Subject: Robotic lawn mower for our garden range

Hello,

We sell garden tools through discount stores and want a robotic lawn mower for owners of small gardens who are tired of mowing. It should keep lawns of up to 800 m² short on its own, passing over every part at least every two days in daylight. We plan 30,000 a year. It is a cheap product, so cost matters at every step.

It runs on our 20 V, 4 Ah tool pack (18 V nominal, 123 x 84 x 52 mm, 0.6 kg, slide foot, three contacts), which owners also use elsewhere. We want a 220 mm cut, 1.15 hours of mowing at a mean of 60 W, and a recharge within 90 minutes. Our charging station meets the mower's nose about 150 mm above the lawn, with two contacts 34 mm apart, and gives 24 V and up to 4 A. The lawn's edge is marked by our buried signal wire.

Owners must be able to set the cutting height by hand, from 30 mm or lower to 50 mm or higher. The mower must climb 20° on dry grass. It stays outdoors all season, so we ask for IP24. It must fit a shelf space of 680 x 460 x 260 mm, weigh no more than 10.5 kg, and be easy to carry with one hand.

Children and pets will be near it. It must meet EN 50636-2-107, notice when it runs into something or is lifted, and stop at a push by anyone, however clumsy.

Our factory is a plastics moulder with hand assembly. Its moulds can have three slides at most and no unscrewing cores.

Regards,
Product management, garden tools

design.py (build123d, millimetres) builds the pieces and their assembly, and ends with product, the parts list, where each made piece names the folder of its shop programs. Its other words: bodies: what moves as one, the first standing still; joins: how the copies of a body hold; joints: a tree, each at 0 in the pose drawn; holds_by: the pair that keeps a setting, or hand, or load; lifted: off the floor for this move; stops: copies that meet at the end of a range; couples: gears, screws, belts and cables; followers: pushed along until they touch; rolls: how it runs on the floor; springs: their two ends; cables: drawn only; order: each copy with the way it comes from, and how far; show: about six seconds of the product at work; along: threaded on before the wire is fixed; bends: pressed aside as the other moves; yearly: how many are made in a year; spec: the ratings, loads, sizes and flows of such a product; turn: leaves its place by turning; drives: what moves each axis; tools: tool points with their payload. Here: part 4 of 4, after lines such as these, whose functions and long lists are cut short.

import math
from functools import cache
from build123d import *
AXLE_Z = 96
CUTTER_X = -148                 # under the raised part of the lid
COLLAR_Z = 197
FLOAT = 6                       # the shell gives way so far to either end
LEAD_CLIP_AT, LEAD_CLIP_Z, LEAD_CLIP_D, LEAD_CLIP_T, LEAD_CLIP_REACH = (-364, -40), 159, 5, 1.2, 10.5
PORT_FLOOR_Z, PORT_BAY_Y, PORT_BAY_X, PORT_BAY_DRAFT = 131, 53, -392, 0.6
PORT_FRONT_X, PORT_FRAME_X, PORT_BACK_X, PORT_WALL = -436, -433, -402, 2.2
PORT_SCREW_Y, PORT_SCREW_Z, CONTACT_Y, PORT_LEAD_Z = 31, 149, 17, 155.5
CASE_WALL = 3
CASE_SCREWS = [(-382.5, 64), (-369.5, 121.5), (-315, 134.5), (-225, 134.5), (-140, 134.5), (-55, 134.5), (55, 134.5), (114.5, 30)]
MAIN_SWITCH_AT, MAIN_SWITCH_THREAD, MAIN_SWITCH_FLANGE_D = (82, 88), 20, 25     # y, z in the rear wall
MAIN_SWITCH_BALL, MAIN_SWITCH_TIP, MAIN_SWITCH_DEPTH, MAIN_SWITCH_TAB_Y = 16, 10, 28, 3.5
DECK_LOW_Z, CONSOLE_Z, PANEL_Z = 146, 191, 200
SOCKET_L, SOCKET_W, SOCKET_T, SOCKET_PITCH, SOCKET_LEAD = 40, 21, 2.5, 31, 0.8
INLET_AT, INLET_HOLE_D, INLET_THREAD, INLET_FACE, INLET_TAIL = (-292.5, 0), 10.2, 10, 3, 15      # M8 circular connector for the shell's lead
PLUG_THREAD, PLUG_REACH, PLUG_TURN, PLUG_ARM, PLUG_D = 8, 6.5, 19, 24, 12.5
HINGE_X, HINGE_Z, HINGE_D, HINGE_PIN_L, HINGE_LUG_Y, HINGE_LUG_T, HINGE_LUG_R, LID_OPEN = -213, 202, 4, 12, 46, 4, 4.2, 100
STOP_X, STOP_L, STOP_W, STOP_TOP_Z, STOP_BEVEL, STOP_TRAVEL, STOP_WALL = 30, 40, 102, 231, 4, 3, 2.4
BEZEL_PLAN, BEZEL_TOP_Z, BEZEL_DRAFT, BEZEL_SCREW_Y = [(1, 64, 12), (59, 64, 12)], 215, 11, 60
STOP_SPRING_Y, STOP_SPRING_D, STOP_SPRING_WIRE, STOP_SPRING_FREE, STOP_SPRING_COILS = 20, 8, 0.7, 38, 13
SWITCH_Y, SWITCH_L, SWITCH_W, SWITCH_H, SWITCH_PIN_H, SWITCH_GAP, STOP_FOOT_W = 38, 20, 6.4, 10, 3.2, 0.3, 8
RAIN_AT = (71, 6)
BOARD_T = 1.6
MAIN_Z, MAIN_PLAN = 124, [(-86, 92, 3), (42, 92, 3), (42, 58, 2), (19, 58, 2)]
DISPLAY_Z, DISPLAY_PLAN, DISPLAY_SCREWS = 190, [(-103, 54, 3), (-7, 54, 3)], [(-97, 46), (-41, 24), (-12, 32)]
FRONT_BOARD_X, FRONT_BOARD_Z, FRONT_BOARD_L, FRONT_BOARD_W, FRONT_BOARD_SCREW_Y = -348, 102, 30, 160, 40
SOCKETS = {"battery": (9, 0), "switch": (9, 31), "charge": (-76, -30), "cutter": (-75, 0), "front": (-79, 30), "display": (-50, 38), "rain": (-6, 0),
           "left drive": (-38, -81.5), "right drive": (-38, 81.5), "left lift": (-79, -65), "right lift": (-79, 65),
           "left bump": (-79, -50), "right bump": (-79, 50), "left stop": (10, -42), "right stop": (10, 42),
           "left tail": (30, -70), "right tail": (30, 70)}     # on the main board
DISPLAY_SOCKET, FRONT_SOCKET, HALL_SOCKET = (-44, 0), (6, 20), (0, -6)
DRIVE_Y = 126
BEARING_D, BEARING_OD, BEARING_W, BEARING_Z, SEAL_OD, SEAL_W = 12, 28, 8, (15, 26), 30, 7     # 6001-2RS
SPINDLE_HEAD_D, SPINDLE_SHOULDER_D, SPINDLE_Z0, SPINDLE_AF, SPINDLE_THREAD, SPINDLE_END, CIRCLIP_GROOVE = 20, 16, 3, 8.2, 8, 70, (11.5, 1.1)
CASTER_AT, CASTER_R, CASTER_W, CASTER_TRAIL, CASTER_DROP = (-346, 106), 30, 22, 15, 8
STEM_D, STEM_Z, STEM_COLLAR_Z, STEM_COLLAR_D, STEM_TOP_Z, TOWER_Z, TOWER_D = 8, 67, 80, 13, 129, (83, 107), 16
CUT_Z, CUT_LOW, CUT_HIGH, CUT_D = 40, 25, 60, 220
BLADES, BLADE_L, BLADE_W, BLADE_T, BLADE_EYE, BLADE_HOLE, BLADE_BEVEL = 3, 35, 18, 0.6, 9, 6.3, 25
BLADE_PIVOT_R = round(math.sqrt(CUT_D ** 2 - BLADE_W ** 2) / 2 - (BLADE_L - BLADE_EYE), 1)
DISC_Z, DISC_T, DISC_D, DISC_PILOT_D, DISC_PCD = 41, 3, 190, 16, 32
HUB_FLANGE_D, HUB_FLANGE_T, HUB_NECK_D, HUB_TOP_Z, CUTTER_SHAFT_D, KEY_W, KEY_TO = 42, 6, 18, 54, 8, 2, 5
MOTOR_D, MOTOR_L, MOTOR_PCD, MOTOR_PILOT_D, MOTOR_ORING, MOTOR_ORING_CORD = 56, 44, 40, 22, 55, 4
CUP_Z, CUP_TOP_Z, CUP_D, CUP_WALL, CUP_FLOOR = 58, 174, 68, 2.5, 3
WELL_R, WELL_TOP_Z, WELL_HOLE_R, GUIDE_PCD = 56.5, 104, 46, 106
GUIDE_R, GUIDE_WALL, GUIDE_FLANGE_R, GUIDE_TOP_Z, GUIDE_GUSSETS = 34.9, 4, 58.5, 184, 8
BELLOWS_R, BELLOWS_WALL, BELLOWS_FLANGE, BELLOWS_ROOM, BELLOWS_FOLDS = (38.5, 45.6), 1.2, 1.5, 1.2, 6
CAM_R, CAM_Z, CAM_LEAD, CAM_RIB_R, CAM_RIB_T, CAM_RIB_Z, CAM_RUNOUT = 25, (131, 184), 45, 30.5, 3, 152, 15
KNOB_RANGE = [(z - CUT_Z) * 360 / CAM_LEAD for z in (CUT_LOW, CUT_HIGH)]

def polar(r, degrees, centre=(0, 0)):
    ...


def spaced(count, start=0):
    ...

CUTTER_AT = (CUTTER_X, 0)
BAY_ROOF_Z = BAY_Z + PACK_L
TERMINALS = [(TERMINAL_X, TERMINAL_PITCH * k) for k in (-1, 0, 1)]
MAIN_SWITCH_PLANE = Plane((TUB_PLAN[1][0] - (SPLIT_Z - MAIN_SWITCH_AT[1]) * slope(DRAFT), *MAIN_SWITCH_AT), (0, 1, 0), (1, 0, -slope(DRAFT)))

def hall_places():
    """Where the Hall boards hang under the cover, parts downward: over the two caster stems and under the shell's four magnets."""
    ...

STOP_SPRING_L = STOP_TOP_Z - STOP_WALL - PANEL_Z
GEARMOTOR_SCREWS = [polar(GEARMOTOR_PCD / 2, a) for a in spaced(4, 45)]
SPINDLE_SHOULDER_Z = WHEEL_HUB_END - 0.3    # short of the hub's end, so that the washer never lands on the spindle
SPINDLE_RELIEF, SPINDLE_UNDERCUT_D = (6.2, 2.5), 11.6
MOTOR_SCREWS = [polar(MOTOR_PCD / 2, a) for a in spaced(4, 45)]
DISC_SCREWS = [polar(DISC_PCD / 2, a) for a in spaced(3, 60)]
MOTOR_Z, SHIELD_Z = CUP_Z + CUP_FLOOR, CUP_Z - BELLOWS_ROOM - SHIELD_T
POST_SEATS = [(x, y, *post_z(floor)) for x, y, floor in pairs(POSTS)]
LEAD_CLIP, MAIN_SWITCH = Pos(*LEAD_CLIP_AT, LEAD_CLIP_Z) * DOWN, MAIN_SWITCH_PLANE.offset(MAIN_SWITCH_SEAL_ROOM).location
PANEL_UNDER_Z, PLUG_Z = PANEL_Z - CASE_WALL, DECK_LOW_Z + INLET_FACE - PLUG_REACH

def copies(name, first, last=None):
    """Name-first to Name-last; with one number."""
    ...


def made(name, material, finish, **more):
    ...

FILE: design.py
def bought(what, *names, **more):
    return {name: {"bought": what, **more} for name in names}


def tapped(d, pitch, places, z0, z1, male=False):
    return [{"male": male, "d": d, "pitch": pitch, "from": [x, y, z0], "to": [x, y, z1]} for x, y in places]


def put(names, way=None, travel=30, **more):
    names = [names] if isinstance(names, str) else names
    return {"put": names, **({"from": list(way), "travel": travel} if way else {}), **more}


UP, UNDER, AHEAD, BEHIND = (0, 0, 1), (0, 0, -1), (-1, 0, 0), (1, 0, 0)
GREEN, BLACK, CHARCOAL, RED = "#07502f plastic", "#1f1f1f plastic", "#353434 plastic", "#b3202a plastic"
SIDES = [(1, "left", -1), (2, "right", 1)]
GEARMOTOR = "brushless planetary gear motor 42 mm with Hall sensors, 18 V 20 W, 88:1, 40 rpm, 3 N m"
CUTTER_MOTOR = "brushless motor 56 mm with Hall sensors, winding thermistor and two sealed ball bearings, 18 V 55 W, 3100 rpm, 0.17 N m"
BEARING = "sealed deep-groove ball bearing 6001-2RS, 12 x 28 x 8"
INLET = "circular connector M8 A, 4 pins, panel, front mount, 30 V, 3 A"
STOP_SWITCH = "sealed long-stroke subminiature microswitch 20 x 10 x 6.4 with leads, opens after 0.8 of 3.2 travel, IP67, 2 A"
ROCKER_SWITCH = "sealed round rocker switch, M20 x 1, on-off, 24 V 16 A, IP65"


def drive_steps(n, side, s):
    out, inward = (0, s, 0), (0, -s, 0)
    bearing = lambda k: [f"Bearing outer ring-{k}", f"Bearing inner ring-{k}"]
    # the spindle's head stands on the anvil for both bearings; the first goes into the mount by a sleeve on its outer ring, the second by one on both rings
    spindle = {"group": f"{side} spindle", "steps": [put(f"Wheel spindle-{n}"), put(bearing(2 * n - 1), out, 60)]}
    unit = [put(f"Drive mount-{n}"), spindle, put(f"@{side} spindle", inward, 80), put(bearing(2 * n), out, 50),
            put(f"Spindle circlip-{n}", out, 45), put(f"Shaft seal-{n}", out, 45), put([f"Gearmotor-{n}", f"Gearmotor shaft-{n}"], inward),
            *(put(copies(name, 4 * n - 3, 4 * n), out, 50) for name in ("Gearmotor washer", "Gearmotor screw")), put(f"Mount O-ring-{n}", inward, 110)]
    return [{"group": f"{side} drive", "steps": unit}, put(f"@{side} drive", out, 120), put(copies("Mount screw", 4 * n - 3, 4 * n), out)]


def caster_steps(n, side, s):
    unit = [put(f"Caster fork-{n}"), put(f"Caster stem-{n}", UP), put(f"Lift magnet-{n}", UP), put(f"Caster wheel-{n}", UNDER, 50),
            put(f"Caster axle-{n}", (0, s, 0), 45), put(f"Axle clip-{n}", AHEAD, 30)]
    return [put(f"Caster bush-{2 * n - 1}", UNDER), put(f"Caster bush-{2 * n}", UP), {"group": f"{side} caster", "steps": unit},
            put(f"@{side} caster", UNDER, 70), put(f"Stem clip-{n}", path=[[-12, 0, 0], [0, 0, 40]]), put(f"Tower cap-{n}", UP, 40)]


def wheel_steps(n, side, s):
    out = (0, s, 0)
    return [{"group": f"{side} wheel", "steps": [put(f"Wheel-{n}"), put(f"Tyre-{n}", in_place="poured")]}, put(f"Wheel hub-{n}", out), put(f"@{side} wheel", out, 50),
            put(f"Wheel washer-{n}", out), put(f"Wheel nut-{n}", out), put(f"Wheel cover-{n}", out)]


def cable(d, finish, *points, body="chassis"):
    """Each point is (place, direction), with the name of its body in front if that isn't the cable's own."""
    return {"d": d, "finish": finish, "through": [[p[0] if len(p) == 3 else body, list(p[-2]), list(p[-1])] for p in points]}


# Rails
#   VBAT   18 V (21 V full) from the pack through a 10 A fuse and the main switch at J15; 3.5 A mean, 10 A peak. It feeds the three bridge drivers and the converter.
#   VCHG   24 V, 3.7 A from the two nose contacts, over two pins a pole of the M8 plug, to the charger U11 (BQ24610): 4 A, then 21.0 V, from 0 to 45 C.
#   +3V3   from the step-down converter, 0.5 A: controller, stop latch, gates, radio, accelerometer, gyroscope, display, Hall sensors, coil amplifiers.
# Loads and inputs, each with its cable
#   wheel motors, 1.1 A rated and limited to 2.3 A, and their Hall sensors: drivers U5 and U6 (DRV8316, 8 A peak), 8-core cables to J3 and J4
#   cutter motor, 3.9 A rated and limited to 5.5 A, its Hall sensors and thermistor: driver U7 (DRV8316, 8 A peak), 10-core cable with a slack loop to J5
#   blade brake: three 50 A FETs short the cutter's windings with 12 to 35 A, and stop the disc in about a second; they are on unless both latch and controller say run
#   stop switches, closed at rest, in series at J12 and J13: one that opens clears the latch U12 until the start key is pressed, and the wheels brake on their windings
#   display and keys J6, boundary coils J7, lift sensors J8 and J9, bump sensors J10 and J11, tail sensors J16 and J17, rain studs J14, pack J1, charging contacts J2
# The cover's leads lie in loops, and reach their sockets with the cover held 110 above the tub.
def socket_of(name, height=7, dy=0):
    """The mouth of an upright socket on the main board."""
    x, y = SOCKETS[name]
    return (x, y + dy, MAIN_Z + BOARD_T + height), UNDER


def over_socket(name, z, dy=0):
    return (SOCKETS[name][0], SOCKETS[name][1] + dy, z), UNDER


def hall_lead(place):
    mouth = (place * Pos(HALL_SOCKET[0], HALL_SOCKET[1] - 4.5, BOARD_T + 1.6)).position
    return tuple(mouth), tuple((place * Pos(0, -1)).position - place.position)


def side_cables(n, side, s):
    out, inward, drive_x = (0, s, 0), (0, -s, 0), SOCKETS[f"{side} drive"][0]
    lift, bump, tail = (hall_places()[n + k] for k in (-1, 1, 3))
    lift_y, bump_y, edge, mouth_z = SOCKETS[f"{side} lift"][1], SOCKETS[f"{side} bump"][1], MAIN_PLAN[0][1], MAIN_Z + BOARD_T + 4
    charge_y, lead_z, colour = SOCKETS["charge"][1] + 2 * s, PLUG_Z + PLUG_TURN + 1.2 * s, "red rubber" if s > 0 else "black rubber"
    (clip_x, clip_y, clip_z), tab = (LEAD_CLIP * Pos(-LEAD_CLIP_REACH, 0, LEAD_CLIP_D / 2 + LEAD_CLIP_T)).position, (MAIN_SWITCH * Pos(s * MAIN_SWITCH_TAB_Y, 0, -MAIN_SWITCH_DEPTH)).position
    return [
        cable(4, "black rubber", ((-19, s * 38, AXLE_Z + 9), (-1, 0.2 * s, 0.2)), ((drive_x, s * 62, 105), out), ((drive_x, s * (edge + 8), mouth_z - 30), out),
              ((drive_x, s * (edge + 23), mouth_z - 15), UP), ((drive_x, s * (edge + 8), mouth_z), inward), ((drive_x, s * edge, mouth_z), inward)),
        cable(3.4, "grey rubber", hall_lead(lift), ((-312, s * 82, 128), (1, -0.3 * s, 0)), ((-250, lift_y, 128), BEHIND), ((-150, lift_y, 146), (1, 0, 0.2)),
              ((-92, lift_y, 154), BEHIND), over_socket(f"{side} lift", 141), socket_of(f"{side} lift")),
        cable(3.4, "grey rubber", hall_lead(bump), ((-226, s * 40, 170), (0.5, s, -0.7)), ((-205, s * 74, 126), (0.5, 0.5 * s, -1)), ((-150, s * 86, 106), BEHIND),
              ((-106, s * 66, 132), (0.3, -0.4 * s, 1)), ((-91, bump_y, 160), BEHIND), over_socket(f"{side} bump", 144), socket_of(f"{side} bump")),
        cable(3.4, "grey rubber", hall_lead(tail), ((50, s * 102, 129), AHEAD), ((18, s * 104, 143), (-1, 0, 0.5)), ((1, s * 88, 152), (0, -s, 0.3)),
              ((17, s * 70, 154), BEHIND), over_socket(f"{side} tail", 141), socket_of(f"{side} tail")),
        cable(2.4, "yellow rubber", ((STOP_X, s * SWITCH_Y, PANEL_Z), UNDER), ((STOP_X, s * SWITCH_Y, PANEL_Z - 6), UNDER), ((14, s * 42, 181), (-1, 0.2 * s, 0)), ((-50, s * 50, 177), AHEAD),
              ((-62, s * 62, 173), out), ((-50, s * 74, 169), BEHIND), ((-6, s * 54, 162), (1, -0.7 * s, 0)), over_socket(f"{side} stop", 146), socket_of(f"{side} stop")),
        cable(1.4, "white rubber", ((RAIN_AT[0] - 9, s * RAIN_AT[1], PANEL_UNDER_Z - 0.8), AHEAD), ((44, s * 3, 191), (-1, 0, -0.2)), ((2, 10 + s, 178), (-1, 0.4, -0.2)),
              ((-40, 26 + s, 172), AHEAD), ((-50 - s, 17, 170), (0, -1, 0)), ((-40, 8 - s, 168), BEHIND), over_socket("rain", 150, -s), socket_of("rain", dy=-s)),
        # the shell's lead is gripped by a clip and lies in a loop, so that the shell stands beside the chassis while its plug is turned; its two cores share one round sheath
        cable(2.2, colour, ("shell", (PORT_BACK_X, s * CONTACT_Y, PORT_LEAD_Z), BEHIND), ("shell", (PORT_BAY_X + 5, s * CONTACT_Y, PORT_LEAD_Z), BEHIND),
              ("shell", (clip_x + 1.2 * s, clip_y + 8, clip_z), (0, -1, 0)), ("shell", (clip_x + 1.2 * s, clip_y - 8, clip_z), (0, -1, 0)),
              ((-360, -88 + 1.2 * s, 150), BEHIND), ((-347 - 1.2 * s, -70, 149), (0, 1, 0)), ((-352 - 1.2 * s, 50, 149), (0, 1, 0)), ((-322, 76 - 1.2 * s, 152), BEHIND),
              ((INLET_AT[0], 42, lead_z), (0, -1, 0)), ((INLET_AT[0], PLUG_ARM, lead_z), (0, -1, 0))),
        cable(2.6, "red rubber", (tab, AHEAD), ((54, 76 + 3 * s, 110), (-0.3, -0.3, 1)), ((46, 60 + 2 * s, 146), (-0.5, -0.4, 1)),
              ((20, 50 + 2 * s, 164), (-1, -0.8, 0)), over_socket("switch", 146, 2 * s), socket_of("switch", 11, 2 * s)),
        cable(2.2, colour, ((INLET_AT[0], s * 1.2, DECK_LOW_Z - INLET_TAIL), UNDER), ((-278, -10 + 1.8 * s, 114), (1, -0.7, 0)), ((-222, -52 + 1.6 * s, 116), (1, -0.2, 0)),
              ((-150, -56 + 1.2 * s, 124), (1, 0, 0.3)), ((-92, charge_y - 3, 156), (1, 0.3, 0)), socket_of("charge", 11, 2 * s)),
    ]


CABLES = [
    *[lead for side in SIDES for lead in side_cables(*side)],
    *[cable(2.6, colour, ((x - 2.4, y, BAY_ROOF_Z + CASE_WALL + 8), AHEAD), over_socket("battery", 154, 3.96 * k), socket_of("battery", 11, 3.96 * k))
      for (x, y), k, colour in zip(TERMINALS, (-1, 0, 1), ("black rubber", "white rubber", "red rubber"))],
    cable(4, "black rubber", ("cutter carrier", (CUTTER_X + 25, 0, MOTOR_Z + MOTOR_L), (1, 0, 1)), ("cutter carrier", (CUTTER_X + 33.5, 0, 124), UP),
          ("cutter carrier", (CUTTER_X + 37, 0, 146), (0.3, 0, 1)), ((-92, 0, 172), BEHIND), over_socket("cutter", 154), socket_of("cutter", 10)),
    cable(3.4, "grey rubber", ((FRONT_BOARD_X + FRONT_SOCKET[0], FRONT_SOCKET[1], FRONT_BOARD_Z + BOARD_T + 7), UP), ((-328, 24, 123), (1, 0.4, 0)), ((-240, 52, 116), (1, 0.2, 0)),
          ((-150, 56, 124), (1, 0, 0.3)), ((-95, 34, 156), (1, -0.3, 0)), over_socket("front", 141), socket_of("front")),
    cable(3.4, "grey rubber", ((*DISPLAY_SOCKET, DISPLAY_Z - BOARD_T - 7), UNDER), ((-30, -14, 162), (0.4, -1, 0)), ((-26, -40, 160), (0, -1, 0)), ((-42, -56, 160), AHEAD),
          ((-58, -40, 160), (0, 1, 0)), ((-55, 20, 158), (0.1, 1, 0)), over_socket("display", 141), socket_of("display")),
]

product = {
    "name": "Robotic lawn mower, 20 V, 220 mm cut",
    "yearly": 30000,
    "pieces": {
        **made("Shell", "ASA", GREEN), **made("Nose trim", "ASA", CHARCOAL), **made("Badge", "ASA", GREEN), **made("Skirt", "PP", BLACK),
        **made("Charging port", "PC-ABS", BLACK), **made("Charging contact", "phosphor bronze", "nickel", flexible=True),
        **made("Shell post", "rubber EPDM", "black rubber"), **made("Post socket", "acetal (POM)", BLACK),
        **made("Tail grip", "PP-GF30", BLACK), **made("Bump pad", "foam", "black foam"),
        **made("Chassis tub", "PP-GF30", BLACK), **made("Chassis cover", "PC-ABS", BLACK), **made("Rim gasket", "silicone", "white rubber"),
        **made("Battery hatch", "PC-ABS", BLACK), **made("Hatch pad", "foam", "black foam"), **made("Battery terminal", "brass C260", "tin"),
        **made("Console lid", "PC", CHARCOAL), **made("Lid cap", "ASA", GREEN), **made("Stop button", "ASA", RED), **made("Stop bezel", "ASA", BLACK),

        **made("Stop spring", "stainless steel 304", "stainless steel"), **made("Display window", "PC", "clear"), **made("Keypad", "silicone", "green rubber"),
        **made("Main board", "FR4", "green"), **made("Display board", "FR4", "green"), **made("Front board", "FR4", "green"), **made("Hall board", "FR4", "green"),
        **made("Drive mount", "PBT-GF30", BLACK), **made("Wheel hub", "sintered stainless steel", "stainless steel"),
        **made("Wheel spindle", "stainless steel 303", "stainless steel", threads=tapped(SPINDLE_THREAD, 1.25, [(0, 0)], SPINDLE_END, SPINDLE_SHOULDER_Z + SPINDLE_RELIEF[1], True)),
        **made("Wheel", "PP-GF30", BLACK), **made("Tyre", "TPE", "#262524 rubber"), **made("Wheel cover", "ASA", "#2b2a29 plastic"),
        **made("Caster fork", "PA6-GF30", BLACK), **made("Caster wheel", "PA6", BLACK), **made("Caster stem", "stainless steel 304", "stainless steel"),
        **made("Caster axle", "cold-heading steel C10C", "zinc steel"),
        **made("Motor cup", "PA6-GF30", BLACK), **made("Cam follower", "PA6-GF30", BLACK), **made("Cup guide", "acetal (POM)", "grey plastic"), **made("Height cam", "acetal (POM)", "white plastic"),
        **made("Height knob", "ABS", RED), **made("Bellows", "rubber EPDM", "black rubber"), **made("Blade shield", "PP-GF30", BLACK),
        **made("Disc hub", "aluminium 6061-T6", "aluminium", threads=tapped(4, 0.7, DISC_SCREWS, DISC_Z + DISC_T, DISC_Z + DISC_T + HUB_FLANGE_T)),
        **made("Blade disc", "PA6-GF30", BLACK), **made("Blade", "stainless steel 420", "stainless steel"),

        **bought("TAPPING 3.9x13", "Cover screw", "Skirt screw", "Grip screw", "Lead clip screw", "Mount screw", "Guide screw", "Knob screw"),
        **bought("TAPPING 2.9x9.5", "Trim screw", "Port screw", "Lower socket screw", "Bezel screw", "Main board screw", "Front board screw"),
        **bought("TAPPING 2.9x8", "Display screw", "Hall board screw"), **bought("TAPPING 2.9x6.5", "Contact screw"),
        # these machine screws and the blade screws come with a locking patch on the thread
        **bought("ISO4762 M3x8", "Gearmotor screw", finish="stainless steel"), **bought("ISO7380 M4x8", "Disc screw", finish="stainless steel"),
        **bought("ISO7380 M4x12", "Motor screw", "Hub screw", "Hatch screw", finish="stainless steel"),
        **bought("ISO7045 M3x10", "Rain electrode", finish="stainless steel"), **bought("ISO10511 M3", "Electrode nut"),
        **bought("ISO7040 M8", "Wheel nut"), **bought("INSERT M4x6", "Blade insert", "Hatch insert"),
        **bought("DIN6799 5", "Axle clip", finish="stainless steel"), **bought("DIN6799 6", "Stem clip", finish="stainless steel"),
        **bought("MAGNET 6x3", "Bump magnet", "Tail magnet", "Lift magnet", "Lid magnet", "Panel magnet"),
        **bought("ORING 53x2", "Mount O-ring"), **bought("ORING 20x2.5", "Knob O-ring"), **bought("ORING 55x4", "Motor O-ring"),
        **bought("nylon sealing washer M3, small series, 3.2 x 6 x 0.5", "Gearmotor washer", "Electrode washer", material="PA6", finish="white plastic", grams=0.012),
        **bought("round rubber end cap for 16 mm tube, 32 deep", "Tower cap", material="rubber EPDM", finish="black rubber", grams=2.3),
        **bought(BEARING, "Bearing outer ring", material="steel", finish="steel", grams=15), **bought(BEARING, "Bearing inner ring", material="steel", finish="steel", grams=7),
        **bought("grooved pin ISO 8742 4 x 12, grooved over its middle third", "Hinge pin", material="stainless steel 304", finish="stainless steel", grams=1.2),
        **bought("large washer ISO 7093 M4", "Hub washer", material="stainless steel 304", finish="stainless steel", grams=0.8),
        **bought("large washer ISO 7093 M8, 24 x 2", "Wheel washer", material="steel", finish="zinc steel", grams=6.2),
        **bought("nylon P-clip for a 5 mm cable, hole 4.4", "Lead clip", material="PA6", finish="black plastic", grams=0.6),
        **bought("shaft circlip DIN 471 12 x 1", "Spindle circlip", material="spring steel", finish="blackened steel", grams=0.5, flexible=True),
        **bought("rotary shaft seal 12 x 30 x 7, type A, nbr", "Shaft seal", material="rubber NBR", finish="black rubber", grams=6),
        **bought("flanged plain bush 8 x 10 x 7.5, flange 15, plastic", "Caster bush", material="filled pa6 with solid lubricant", finish="dark grey plastic", grams=0.45),
        **bought("mower blade shoulder screw M4 x 7, shoulder 6 x 1", "Blade screw", material="stainless steel 304", finish="stainless steel", grams=2.2, threads=tapped(4, 0.7, [(0, 0)], 0, -7, True)),
        **bought(ROCKER_SWITCH, "Main switch", material="pa66", finish="black plastic", grams=7, threads=tapped(MAIN_SWITCH_THREAD, 1, [(0, 0)], -12, 0, True)),
        **bought(ROCKER_SWITCH, "Main switch rocker", material="pa66", finish="red plastic", grams=1),
        **bought("panel nut M20 x 1, 24 across flats", "Main switch nut", material="pa66", finish="black plastic", grams=0.6, threads=tapped(MAIN_SWITCH_THREAD, 1, [(0, 0)], 0, 3)),
        **bought("rubber sealing washer 20 x 25 x 1", "Main switch seal", material="rubber EPDM", finish="black rubber", grams=0.2),
        **bought(INLET, "Charge socket", material="brass, nickel plated", finish="nickel", grams=6.3,
                 threads=tapped(INLET_THREAD, 0.75, [(0, 0)], 3 - INLET_TAIL, 0, True) + tapped(PLUG_THREAD, 1, [(0, 0)], INLET_FACE, INLET_FACE - PLUG_REACH - 0.5)),
        **bought("panel nut M10 x 0.75, 12 across flats", "Charge socket nut", material="brass, nickel plated", finish="nickel", grams=1, threads=tapped(INLET_THREAD, 0.75, [(0, 0)], 0, 2.5)),
        **bought("circular cable plug M8 A, 4 pins, angled, 30 V, 3 A", "Charge plug", material="pa66", finish="black plastic", grams=6, threads=tapped(PLUG_THREAD, 1, [(0, 0)], 0, PLUG_REACH, True)),
        **bought("snap-in rubber vent plug with PTFE membrane for a 10 mm hole", "Vent", material="rubber EPDM", finish="grey rubber", grams=0.9),
        **bought("ring terminal M3, bare", "Ring terminal", material="copper", finish="tin", grams=0.17),
        **bought(GEARMOTOR, "Gearmotor", material="steel", finish="zinc steel", grams=680, threads=tapped(3, 0.5, GEARMOTOR_SCREWS, 0, -6)),
        **bought(GEARMOTOR, "Gearmotor shaft", material="steel", finish="steel", grams=10),
        **bought(CUTTER_MOTOR, "Cutter motor", material="steel", finish="aluminium", grams=560, threads=tapped(4, 0.7, MOTOR_SCREWS, MOTOR_Z, MOTOR_Z + 7)),
        **bought(CUTTER_MOTOR, "Cutter motor shaft", material="steel", finish="steel", grams=30, threads=tapped(4, 0.7, [(0, 0)], DISC_Z + 0.5, DISC_Z + 12)),
        **bought(STOP_SWITCH, "Stop switch", material="pbt", finish="black plastic", grams=4),
        **bought(STOP_SWITCH, "Stop switch plunger", material="pbt", finish="red plastic", grams=0.1),
        **bought("lithium-ion tool battery pack 20 V 4 Ah with protection, cell balancing and thermistor", "Battery", material="PC-ABS", finish="dark grey plastic", grams=601),
        **bought("graphic LCD 128 x 64, chip on glass, with backlight, 3.3 V", "LCD", material="glass", finish="#8fb86a plastic", grams=22),
    },
    "bodies": {
        "chassis": ["Chassis tub-1"],
        "shell": ["Shell-1", "Nose trim-1", "Badge-1", "Charging port-1", "Skirt-1", *copies("Trim screw", 4), *copies("Port screw", 2), *copies("Charging contact", 2),
                  *copies("Contact screw", 2), *copies("Skirt screw", 6), *copies("Bump magnet", 2), *copies("Tail magnet", 2), "Bump pad-1", "Lead clip-1", "Lead clip screw-1", "Tail grip-1", *copies("Grip screw", 2)],
        **{f"{side} wheel": [*(f"{name}-{n}" for name in ("Wheel spindle", "Gearmotor shaft", "Spindle circlip", "Wheel hub", "Wheel", "Tyre", "Wheel washer", "Wheel nut", "Wheel cover")),
                             *copies("Bearing inner ring", 2 * n - 1, 2 * n)] for n, side, _ in SIDES},
        **{f"{side} caster": [f"{name}-{n}" for name in ("Caster fork", "Caster stem", "Stem clip", "Lift magnet", "Caster axle", "Axle clip")] for n, side, _ in SIDES},
        **{f"{side} caster wheel": [f"Caster wheel-{n}"] for n, side, _ in SIDES},
        "knob": ["Height cam-1", "Height knob-1", "Knob screw-1"],
        # only the bellows' lower flange moves with the carrier
        "cutter carrier": ["Motor cup-1", "Bellows-1", "Cam follower-1", "Cutter motor-1", "Motor O-ring-1", "Blade shield-1", *copies("Motor screw", 4)],
        "disc": ["Cutter motor shaft-1", "Disc hub-1", "Hub washer-1", "Hub screw-1", "Blade disc-1", *copies("Disc screw", 3), *copies("Blade insert", BLADES), *copies("Blade screw", BLADES)],
        **{f"blade {k}": [f"Blade-{k}"] for k in range(1, BLADES + 1)},
        "lid": ["Console lid-1", "Lid cap-1", *copies("Lid magnet", 2)],
        "main switch": ["Main switch rocker-1"],
        "stop button": ["Stop button-1"],
        **{f"{side} stop switch": [f"Stop switch plunger-{n}"] for n, side, _ in SIDES},
    },
    "joins": [
        ["Badge-1", "Shell-1", "glue"], ["Lid cap-1", "Console lid-1", "glue"], ["Display window-1", "Chassis cover-1", "glue"], ["Hatch pad-1", "Battery hatch-1", "glue"],
        ["Bump pad-1", "Shell-1", "glue"], ["Vent-1", "Chassis cover-1", "snap"], ["LCD-1", "Display board-1", "solder"],
        *[[f"Shell post-{k}", f"Post socket-{k}", "snap"] for k in range(1, 5)],
        *[[name, "Chassis tub-1", "press"] for name in (*copies("Caster bush", 4), *copies("Tower cap", 2))],
        *[[name, "Chassis tub-1", "snap"] for name in copies("Battery terminal", 3)],       # pressed in; the slot yields to the barbs
        *[[name, "Chassis cover-1", "press"] for name in copies("Hinge pin", 2)],           # the ridges beside the grooves make the grip
        *[[name, "Chassis cover-1", "glue"] for name in copies("Stop switch", 2)],          # bedded in sealant, which also closes the hole for the leads
        *[[name, seat, "glue"] for magnet, seat in (("Bump magnet", "Shell-1"), ("Tail magnet", "Shell-1"), ("Lid magnet", "Console lid-1"), ("Panel magnet", "Chassis cover-1")) for name in copies(magnet, 2)],
        ["Motor O-ring-1", "Cutter motor-1", "press"],                                        # stretched on, and squeezed against the cup's wall
        ["Cam follower-1", "Motor cup-1", "weld"],                                            # ultrasonic; cup, motor and follower are one spare part
        *[[name, "Blade disc-1", "press"] for name in copies("Blade insert", BLADES)],       # set hot
        *[[name, "Chassis tub-1", "press"] for name in copies("Hatch insert", 4)],            # set hot
        *[[f"Bearing outer ring-{k}", f"Drive mount-{(k + 1) // 2}", "press"] for k in range(1, 5)],
        *[[f"Bearing inner ring-{k}", f"Wheel spindle-{(k + 1) // 2}", "press"] for k in range(1, 5)],
        *[[f"{a}-{n}", f"{b}-{n}", how] for n in (1, 2) for a, b, how in (
            ("Shaft seal", "Drive mount", "press"), ("Tyre", "Wheel", "overmould"), ("Wheel cover", "Wheel", "snap"), ("Spindle circlip", "Wheel spindle", "snap"),
            ("Caster stem", "Caster fork", "press"), ("Caster axle", "Caster fork", "press"), ("Lift magnet", "Caster stem", "glue"), ("Stem clip", "Caster stem", "snap"), ("Axle clip", "Caster axle", "snap"))],
    ],
    "joints": [
        *[{"name": f"{side} wheel", "type": "hinge", "on": "chassis", "moves": f"{side} wheel", "at": [0, s * (DRIVE_Y + BEARING_Z[1]), AXLE_Z], "axis": [0, -1, 0]} for _, side, s in SIDES],
        *[{"name": f"{side} caster", "type": "turn-slide", "on": "chassis", "moves": f"{side} caster", "at": [CASTER_AT[0], s * CASTER_AT[1], TOWER_Z[0]], "axis": [0, 0, -1],
           "range": {"slide": [0, CASTER_DROP], "turn": [-180, 180]}, "lifted": True, "holds_by": "load"} for _, side, s in SIDES],
        *[{"name": f"{side} caster wheel", "type": "hinge", "on": f"{side} caster", "moves": f"{side} caster wheel", "at": [CASTER_AT[0] + CASTER_TRAIL, s * CASTER_AT[1], CASTER_R],
           "axis": [0, -1, 0]} for _, side, s in SIDES],
        {"name": "height knob", "type": "hinge", "on": "chassis", "moves": "knob", "at": [*CUTTER_AT, PANEL_Z], "axis": [0, 0, -1], "range": KNOB_RANGE, "holds_by": ["Knob O-ring-1", "Height cam-1"]},
        {"name": "cutting height", "type": "slide", "on": "chassis", "moves": "cutter carrier", "at": [*CUTTER_AT, GUIDE_TOP_Z], "axis": [0, 0, 1], "range": [CUT_LOW - CUT_Z, CUT_HIGH - CUT_Z]},
        {"name": "blade disc", "type": "hinge", "on": "cutter carrier", "moves": "disc", "at": [*CUTTER_AT, MOTOR_Z], "axis": [0, 0, -1]},
        *[{"name": f"blade {k + 1}", "type": "hinge", "on": "disc", "moves": f"blade {k + 1}", "at": [*polar(BLADE_PIVOT_R, a, CUTTER_AT), CUT_Z], "axis": [0, 0, 1]} for k, a in enumerate(spaced(BLADES))],
        # the four rubber posts alone carry and guide the shell, which also sways sideways, and rises until grip and keepers catch
        {"name": "shell float", "type": "slide", "on": "chassis", "moves": "shell", "at": [*CUTTER_AT, COLLAR_Z], "axis": [1, 0, 0], "range": [-FLOAT, FLOAT]},
        {"name": "main switch", "type": "hinge", "on": "chassis", "moves": "main switch", "at": list(MAIN_SWITCH.position), "axis": [0, -1, 0], "range": [0, 2 * MAIN_SWITCH_TIP],
         "holds_by": ["Main switch-1", "Main switch rocker-1"]},
        # the magnets hold the lid shut; open, it leans on its stop past centre
        {"name": "lid", "type": "hinge", "on": "chassis", "moves": "lid", "at": [HINGE_X, 0, HINGE_Z], "axis": [0, -1, 0], "range": [0, LID_OPEN], "holds_by": "hand"},
        # the button can also rock in its bezel
        {"name": "stop button", "type": "slide", "on": "chassis", "moves": "stop button", "at": [STOP_X, 0, BEZEL_TOP_Z], "axis": [0, 0, -1], "range": [0, STOP_TRAVEL]},
        *[{"name": f"{side} stop switch", "type": "slide", "on": "chassis", "moves": f"{side} stop switch", "at": [STOP_X, s * SWITCH_Y, PANEL_Z + SWITCH_H], "axis": [0, 0, -1],
           "range": [0, SWITCH_PIN_H]} for _, side, s in SIDES],
    ],
    "stops": [
        *[{"joint": "height knob", "at": at, "between": ["Height knob-1", "Chassis cover-1"]} for at in KNOB_RANGE],
        {"joint": "shell float", "at": -FLOAT, "between": ["Shell-1", "Chassis cover-1"]},
        {"joint": "shell float", "at": FLOAT, "between": ["Shell-1", "Chassis tub-1"]},
        *[{"joint": "lid", "at": at, "between": ["Console lid-1", "Chassis cover-1"]} for at in (0, LID_OPEN)],
        {"joint": "stop button", "at": 0, "between": ["Stop button-1", "Stop bezel-1"]},
        {"joint": "stop button", "at": STOP_TRAVEL, "between": ["Stop button-1", "Chassis cover-1"]},
        *[{"joint": f"{side} caster.slide", "at": 0, "between": [f"Caster stem-{n}", f"Caster bush-{2 * n - 1}"]} for n, side, _ in SIDES],
        *[{"joint": f"{side} caster.slide", "at": CASTER_DROP, "between": [f"Stem clip-{n}", f"Caster bush-{2 * n}"]} for n, side, _ in SIDES],
    ],
    "couples": [{"follows": "cutting height", "drive": "height knob", "ratio": CAM_LEAD / 360, "between": ["Cam follower-1", "Height cam-1"]}],
    "followers": [{"joint": f"{side} stop switch", "between": [f"Stop switch plunger-{n}", "Stop button-1"], "toward": -1} for n, side, _ in SIDES],
    "bends": [["Bump pad-1", "Chassis tub-1"], ["Bump pad-1", "Chassis cover-1"]],
    "springs": [
        *[{"copy": f"Stop spring-{n}", "from": ["chassis", [STOP_X, s * STOP_SPRING_Y, PANEL_Z]], "to": ["stop button", [STOP_X, s * STOP_SPRING_Y, PANEL_Z + STOP_SPRING_L]]} for n, _, s in SIDES],
        *[{"copy": f"Shell post-{k}", "from": ["chassis", [x, y, low + SOCKET_T]], "to": ["shell", [x, y, high]]} for k, (x, y, low, high) in enumerate(POST_SEATS, 1)],
        {"copy": "Bellows-1", "from": ["chassis", [*CUTTER_AT, WELL_TOP_Z + BELLOWS_FLANGE]], "to": ["cutter carrier", [*CUTTER_AT, CUP_Z - BELLOWS_ROOM]]},
    ],
    "rolls": {"along": [-1, 0, 0], "wheels": [*([f"{side} wheel", f"Tyre-{n}"] for n, side, _ in SIDES), *([f"{side} caster wheel", f"Caster wheel-{n}"] for n, side, _ in SIDES)]},
    # no drive has a friction brake: each brakes on its shorted windings
    "drives": [
        *[{"joint": f"{side} wheel", "by": [f"Gearmotor-{n}", f"Gearmotor shaft-{n}"], "rated": 3, "peak": 6, "speed": 240, "brake": False} for n, side, _ in SIDES],
        {"joint": "blade disc", "by": ["Cutter motor-1", "Cutter motor shaft-1"], "rated": 0.17, "peak": 0.25, "speed": 18600, "brake": False},
    ],
    "tools": [{"on": "Blade disc-1", "at": [*CUTTER_AT, CUT_Z], "payload_kg": 0}],
    "cables": CABLES,
    "order": [
        put("Chassis tub-1"), put(copies("Hatch insert", 4), UNDER), put("Main switch seal-1", MAIN_SWITCH_PLANE.z_dir),
        put(["Main switch-1", "Main switch rocker-1"], MAIN_SWITCH_PLANE.z_dir, 40), put("Main switch nut-1", -MAIN_SWITCH_PLANE.z_dir, 28),
        *[step for side in SIDES for step in drive_steps(*side)],
        *[step for side in SIDES for step in caster_steps(*side)],
        put("Bellows-1", UP, 90), put("Cup guide-1", UP, 70), put(copies("Guide screw", 4), UP),
        {"group": "height unit", "steps": [put("Motor cup-1"), put(["Cutter motor-1", "Cutter motor shaft-1"], UP, 130), put("Motor O-ring-1", UP, 130),
                                           put("Height cam-1", UP, 50), put("Cam follower-1", AHEAD)]},
        put("@height unit", UP, 140), put("Blade shield-1", UNDER), put(copies("Motor screw", 4), UNDER),
        put(copies("Battery terminal", 3), UP), put("Main board-1", UP, 70), put(copies("Main board screw", 4), UP),
        put("Front board-1", UP, 50), put(copies("Front board screw", 2), UP), put("Rim gasket-1", UP),
        {"group": "cover", "steps": [
            put("Chassis cover-1"), put(["Charge socket-1", "Vent-1", "Display window-1", *copies("Panel magnet", 2)], UP), put("Charge socket nut-1", UNDER), put("Keypad-1", UNDER, 70),
            {"group": "display", "steps": [put("Display board-1"), put("LCD-1", UP)]}, put("@display", UNDER, 70), put(copies("Display screw", 2 * len(DISPLAY_SCREWS)), UNDER),
            put(copies("Hall board", 6), UNDER, 60), put(copies("Hall board screw", 12), UNDER),
            put(copies("Electrode washer", 2), UP), put(copies("Rain electrode", 2), UP), put(copies("Ring terminal", 2), UNDER, 70), put(copies("Electrode nut", 2), UNDER, 70),
            *[put([f"Stop switch-{n}", f"Stop switch plunger-{n}"], UP) for n in (1, 2)], put(copies("Stop spring", 2), UP), put("Stop button-1", UP), put("Stop bezel-1", UP, 40), put(copies("Bezel screw", 2), UP),
            put(copies("Post socket", 4), UP), put(copies("Lower socket screw", 8), UP), put(copies("Shell post", 4), UP)]},
        put("@cover", UP, 90), put(copies("Cover screw", 2 * len(CASE_SCREWS)), UP),
        put("Knob O-ring-1", UP), put("Height knob-1", UP), put("Knob screw-1", UP),
        {"group": "lid", "steps": [put("Console lid-1"), put("Lid cap-1", UP), put(copies("Lid magnet", 2), UNDER)]}, put("@lid", UP),
        *[put(f"Hinge pin-{n}", (0, s, 0)) for n, _, s in SIDES],
        *[step for side in SIDES for step in wheel_steps(*side)],
        put("Disc hub-1", UNDER), put("Hub washer-1", UNDER), put("Hub screw-1", UNDER),
        {"group": "disc", "steps": [put("Blade disc-1"), put(copies("Blade insert", BLADES), UNDER), put(copies("Blade", BLADES), UNDER), put(copies("Blade screw", BLADES), UNDER)]},
        put("@disc", UNDER), put(copies("Disc screw", 3), UNDER),
        {"group": "shell", "steps": [
            put("Shell-1"), put("Badge-1", UP), put([*copies("Bump magnet", 2), *copies("Tail magnet", 2)], UNDER),
            {"group": "port", "steps": [put("Charging port-1"), put(copies("Charging contact", 2), AHEAD, 45), put(copies("Contact screw", 2), AHEAD, 45)]},
            put("@port", UP, 70), put(copies("Port screw", 2), BEHIND), put("Nose trim-1", UP, 130), put(copies("Trim screw", 4), UNDER),
            put("Bump pad-1", BEHIND), put("Lead clip-1", UNDER), put("Lead clip screw-1", UNDER)]},
        put("Charge plug-1", UP), put("@shell", UP, 190),
        put("Tail grip-1", UNDER, 70), put(copies("Grip screw", 2), UNDER, 70), put("Skirt-1", UNDER, 150), put(copies("Skirt screw", 6), UNDER, 110),
        put("Battery-1", UNDER, 135), {"group": "hatch", "steps": [put("Battery hatch-1"), put("Hatch pad-1", UP)]}, put("@hatch", UNDER), put(copies("Hatch screw", 4), UNDER),
    ],
    "show": [
        {"move": {"lid": LID_OPEN}, "seconds": 0.7},
        {"move": {"height knob": KNOB_RANGE[1]}, "seconds": 0.8},
        {"move": {"height knob": -80}, "seconds": 0.8},
        {"move": {"lid": 0, "blade disc": 720}, "seconds": 0.7},
        {"move": {"roll": 600, "blade disc": 4320}, "seconds": 2.2, "steady": True},
        {"move": {"shell float": FLOAT, "blade disc": 4680}, "seconds": 0.3},
        {"move": {"shell float": 0, "roll": 350, "left caster.turn": 180, "right caster.turn": -180, "blade disc": 6120}, "seconds": 1.2},
        {"move": {"stop button": STOP_TRAVEL}, "seconds": 0.3},
        {"move": {"stop button": 0}, "seconds": 0.3},
    ],
    "spec": {"size": [611, 412, 232], "grams": 9400, "volts": 18, "watts": 60, "ip": 24, "run_hours": 1.15},
}
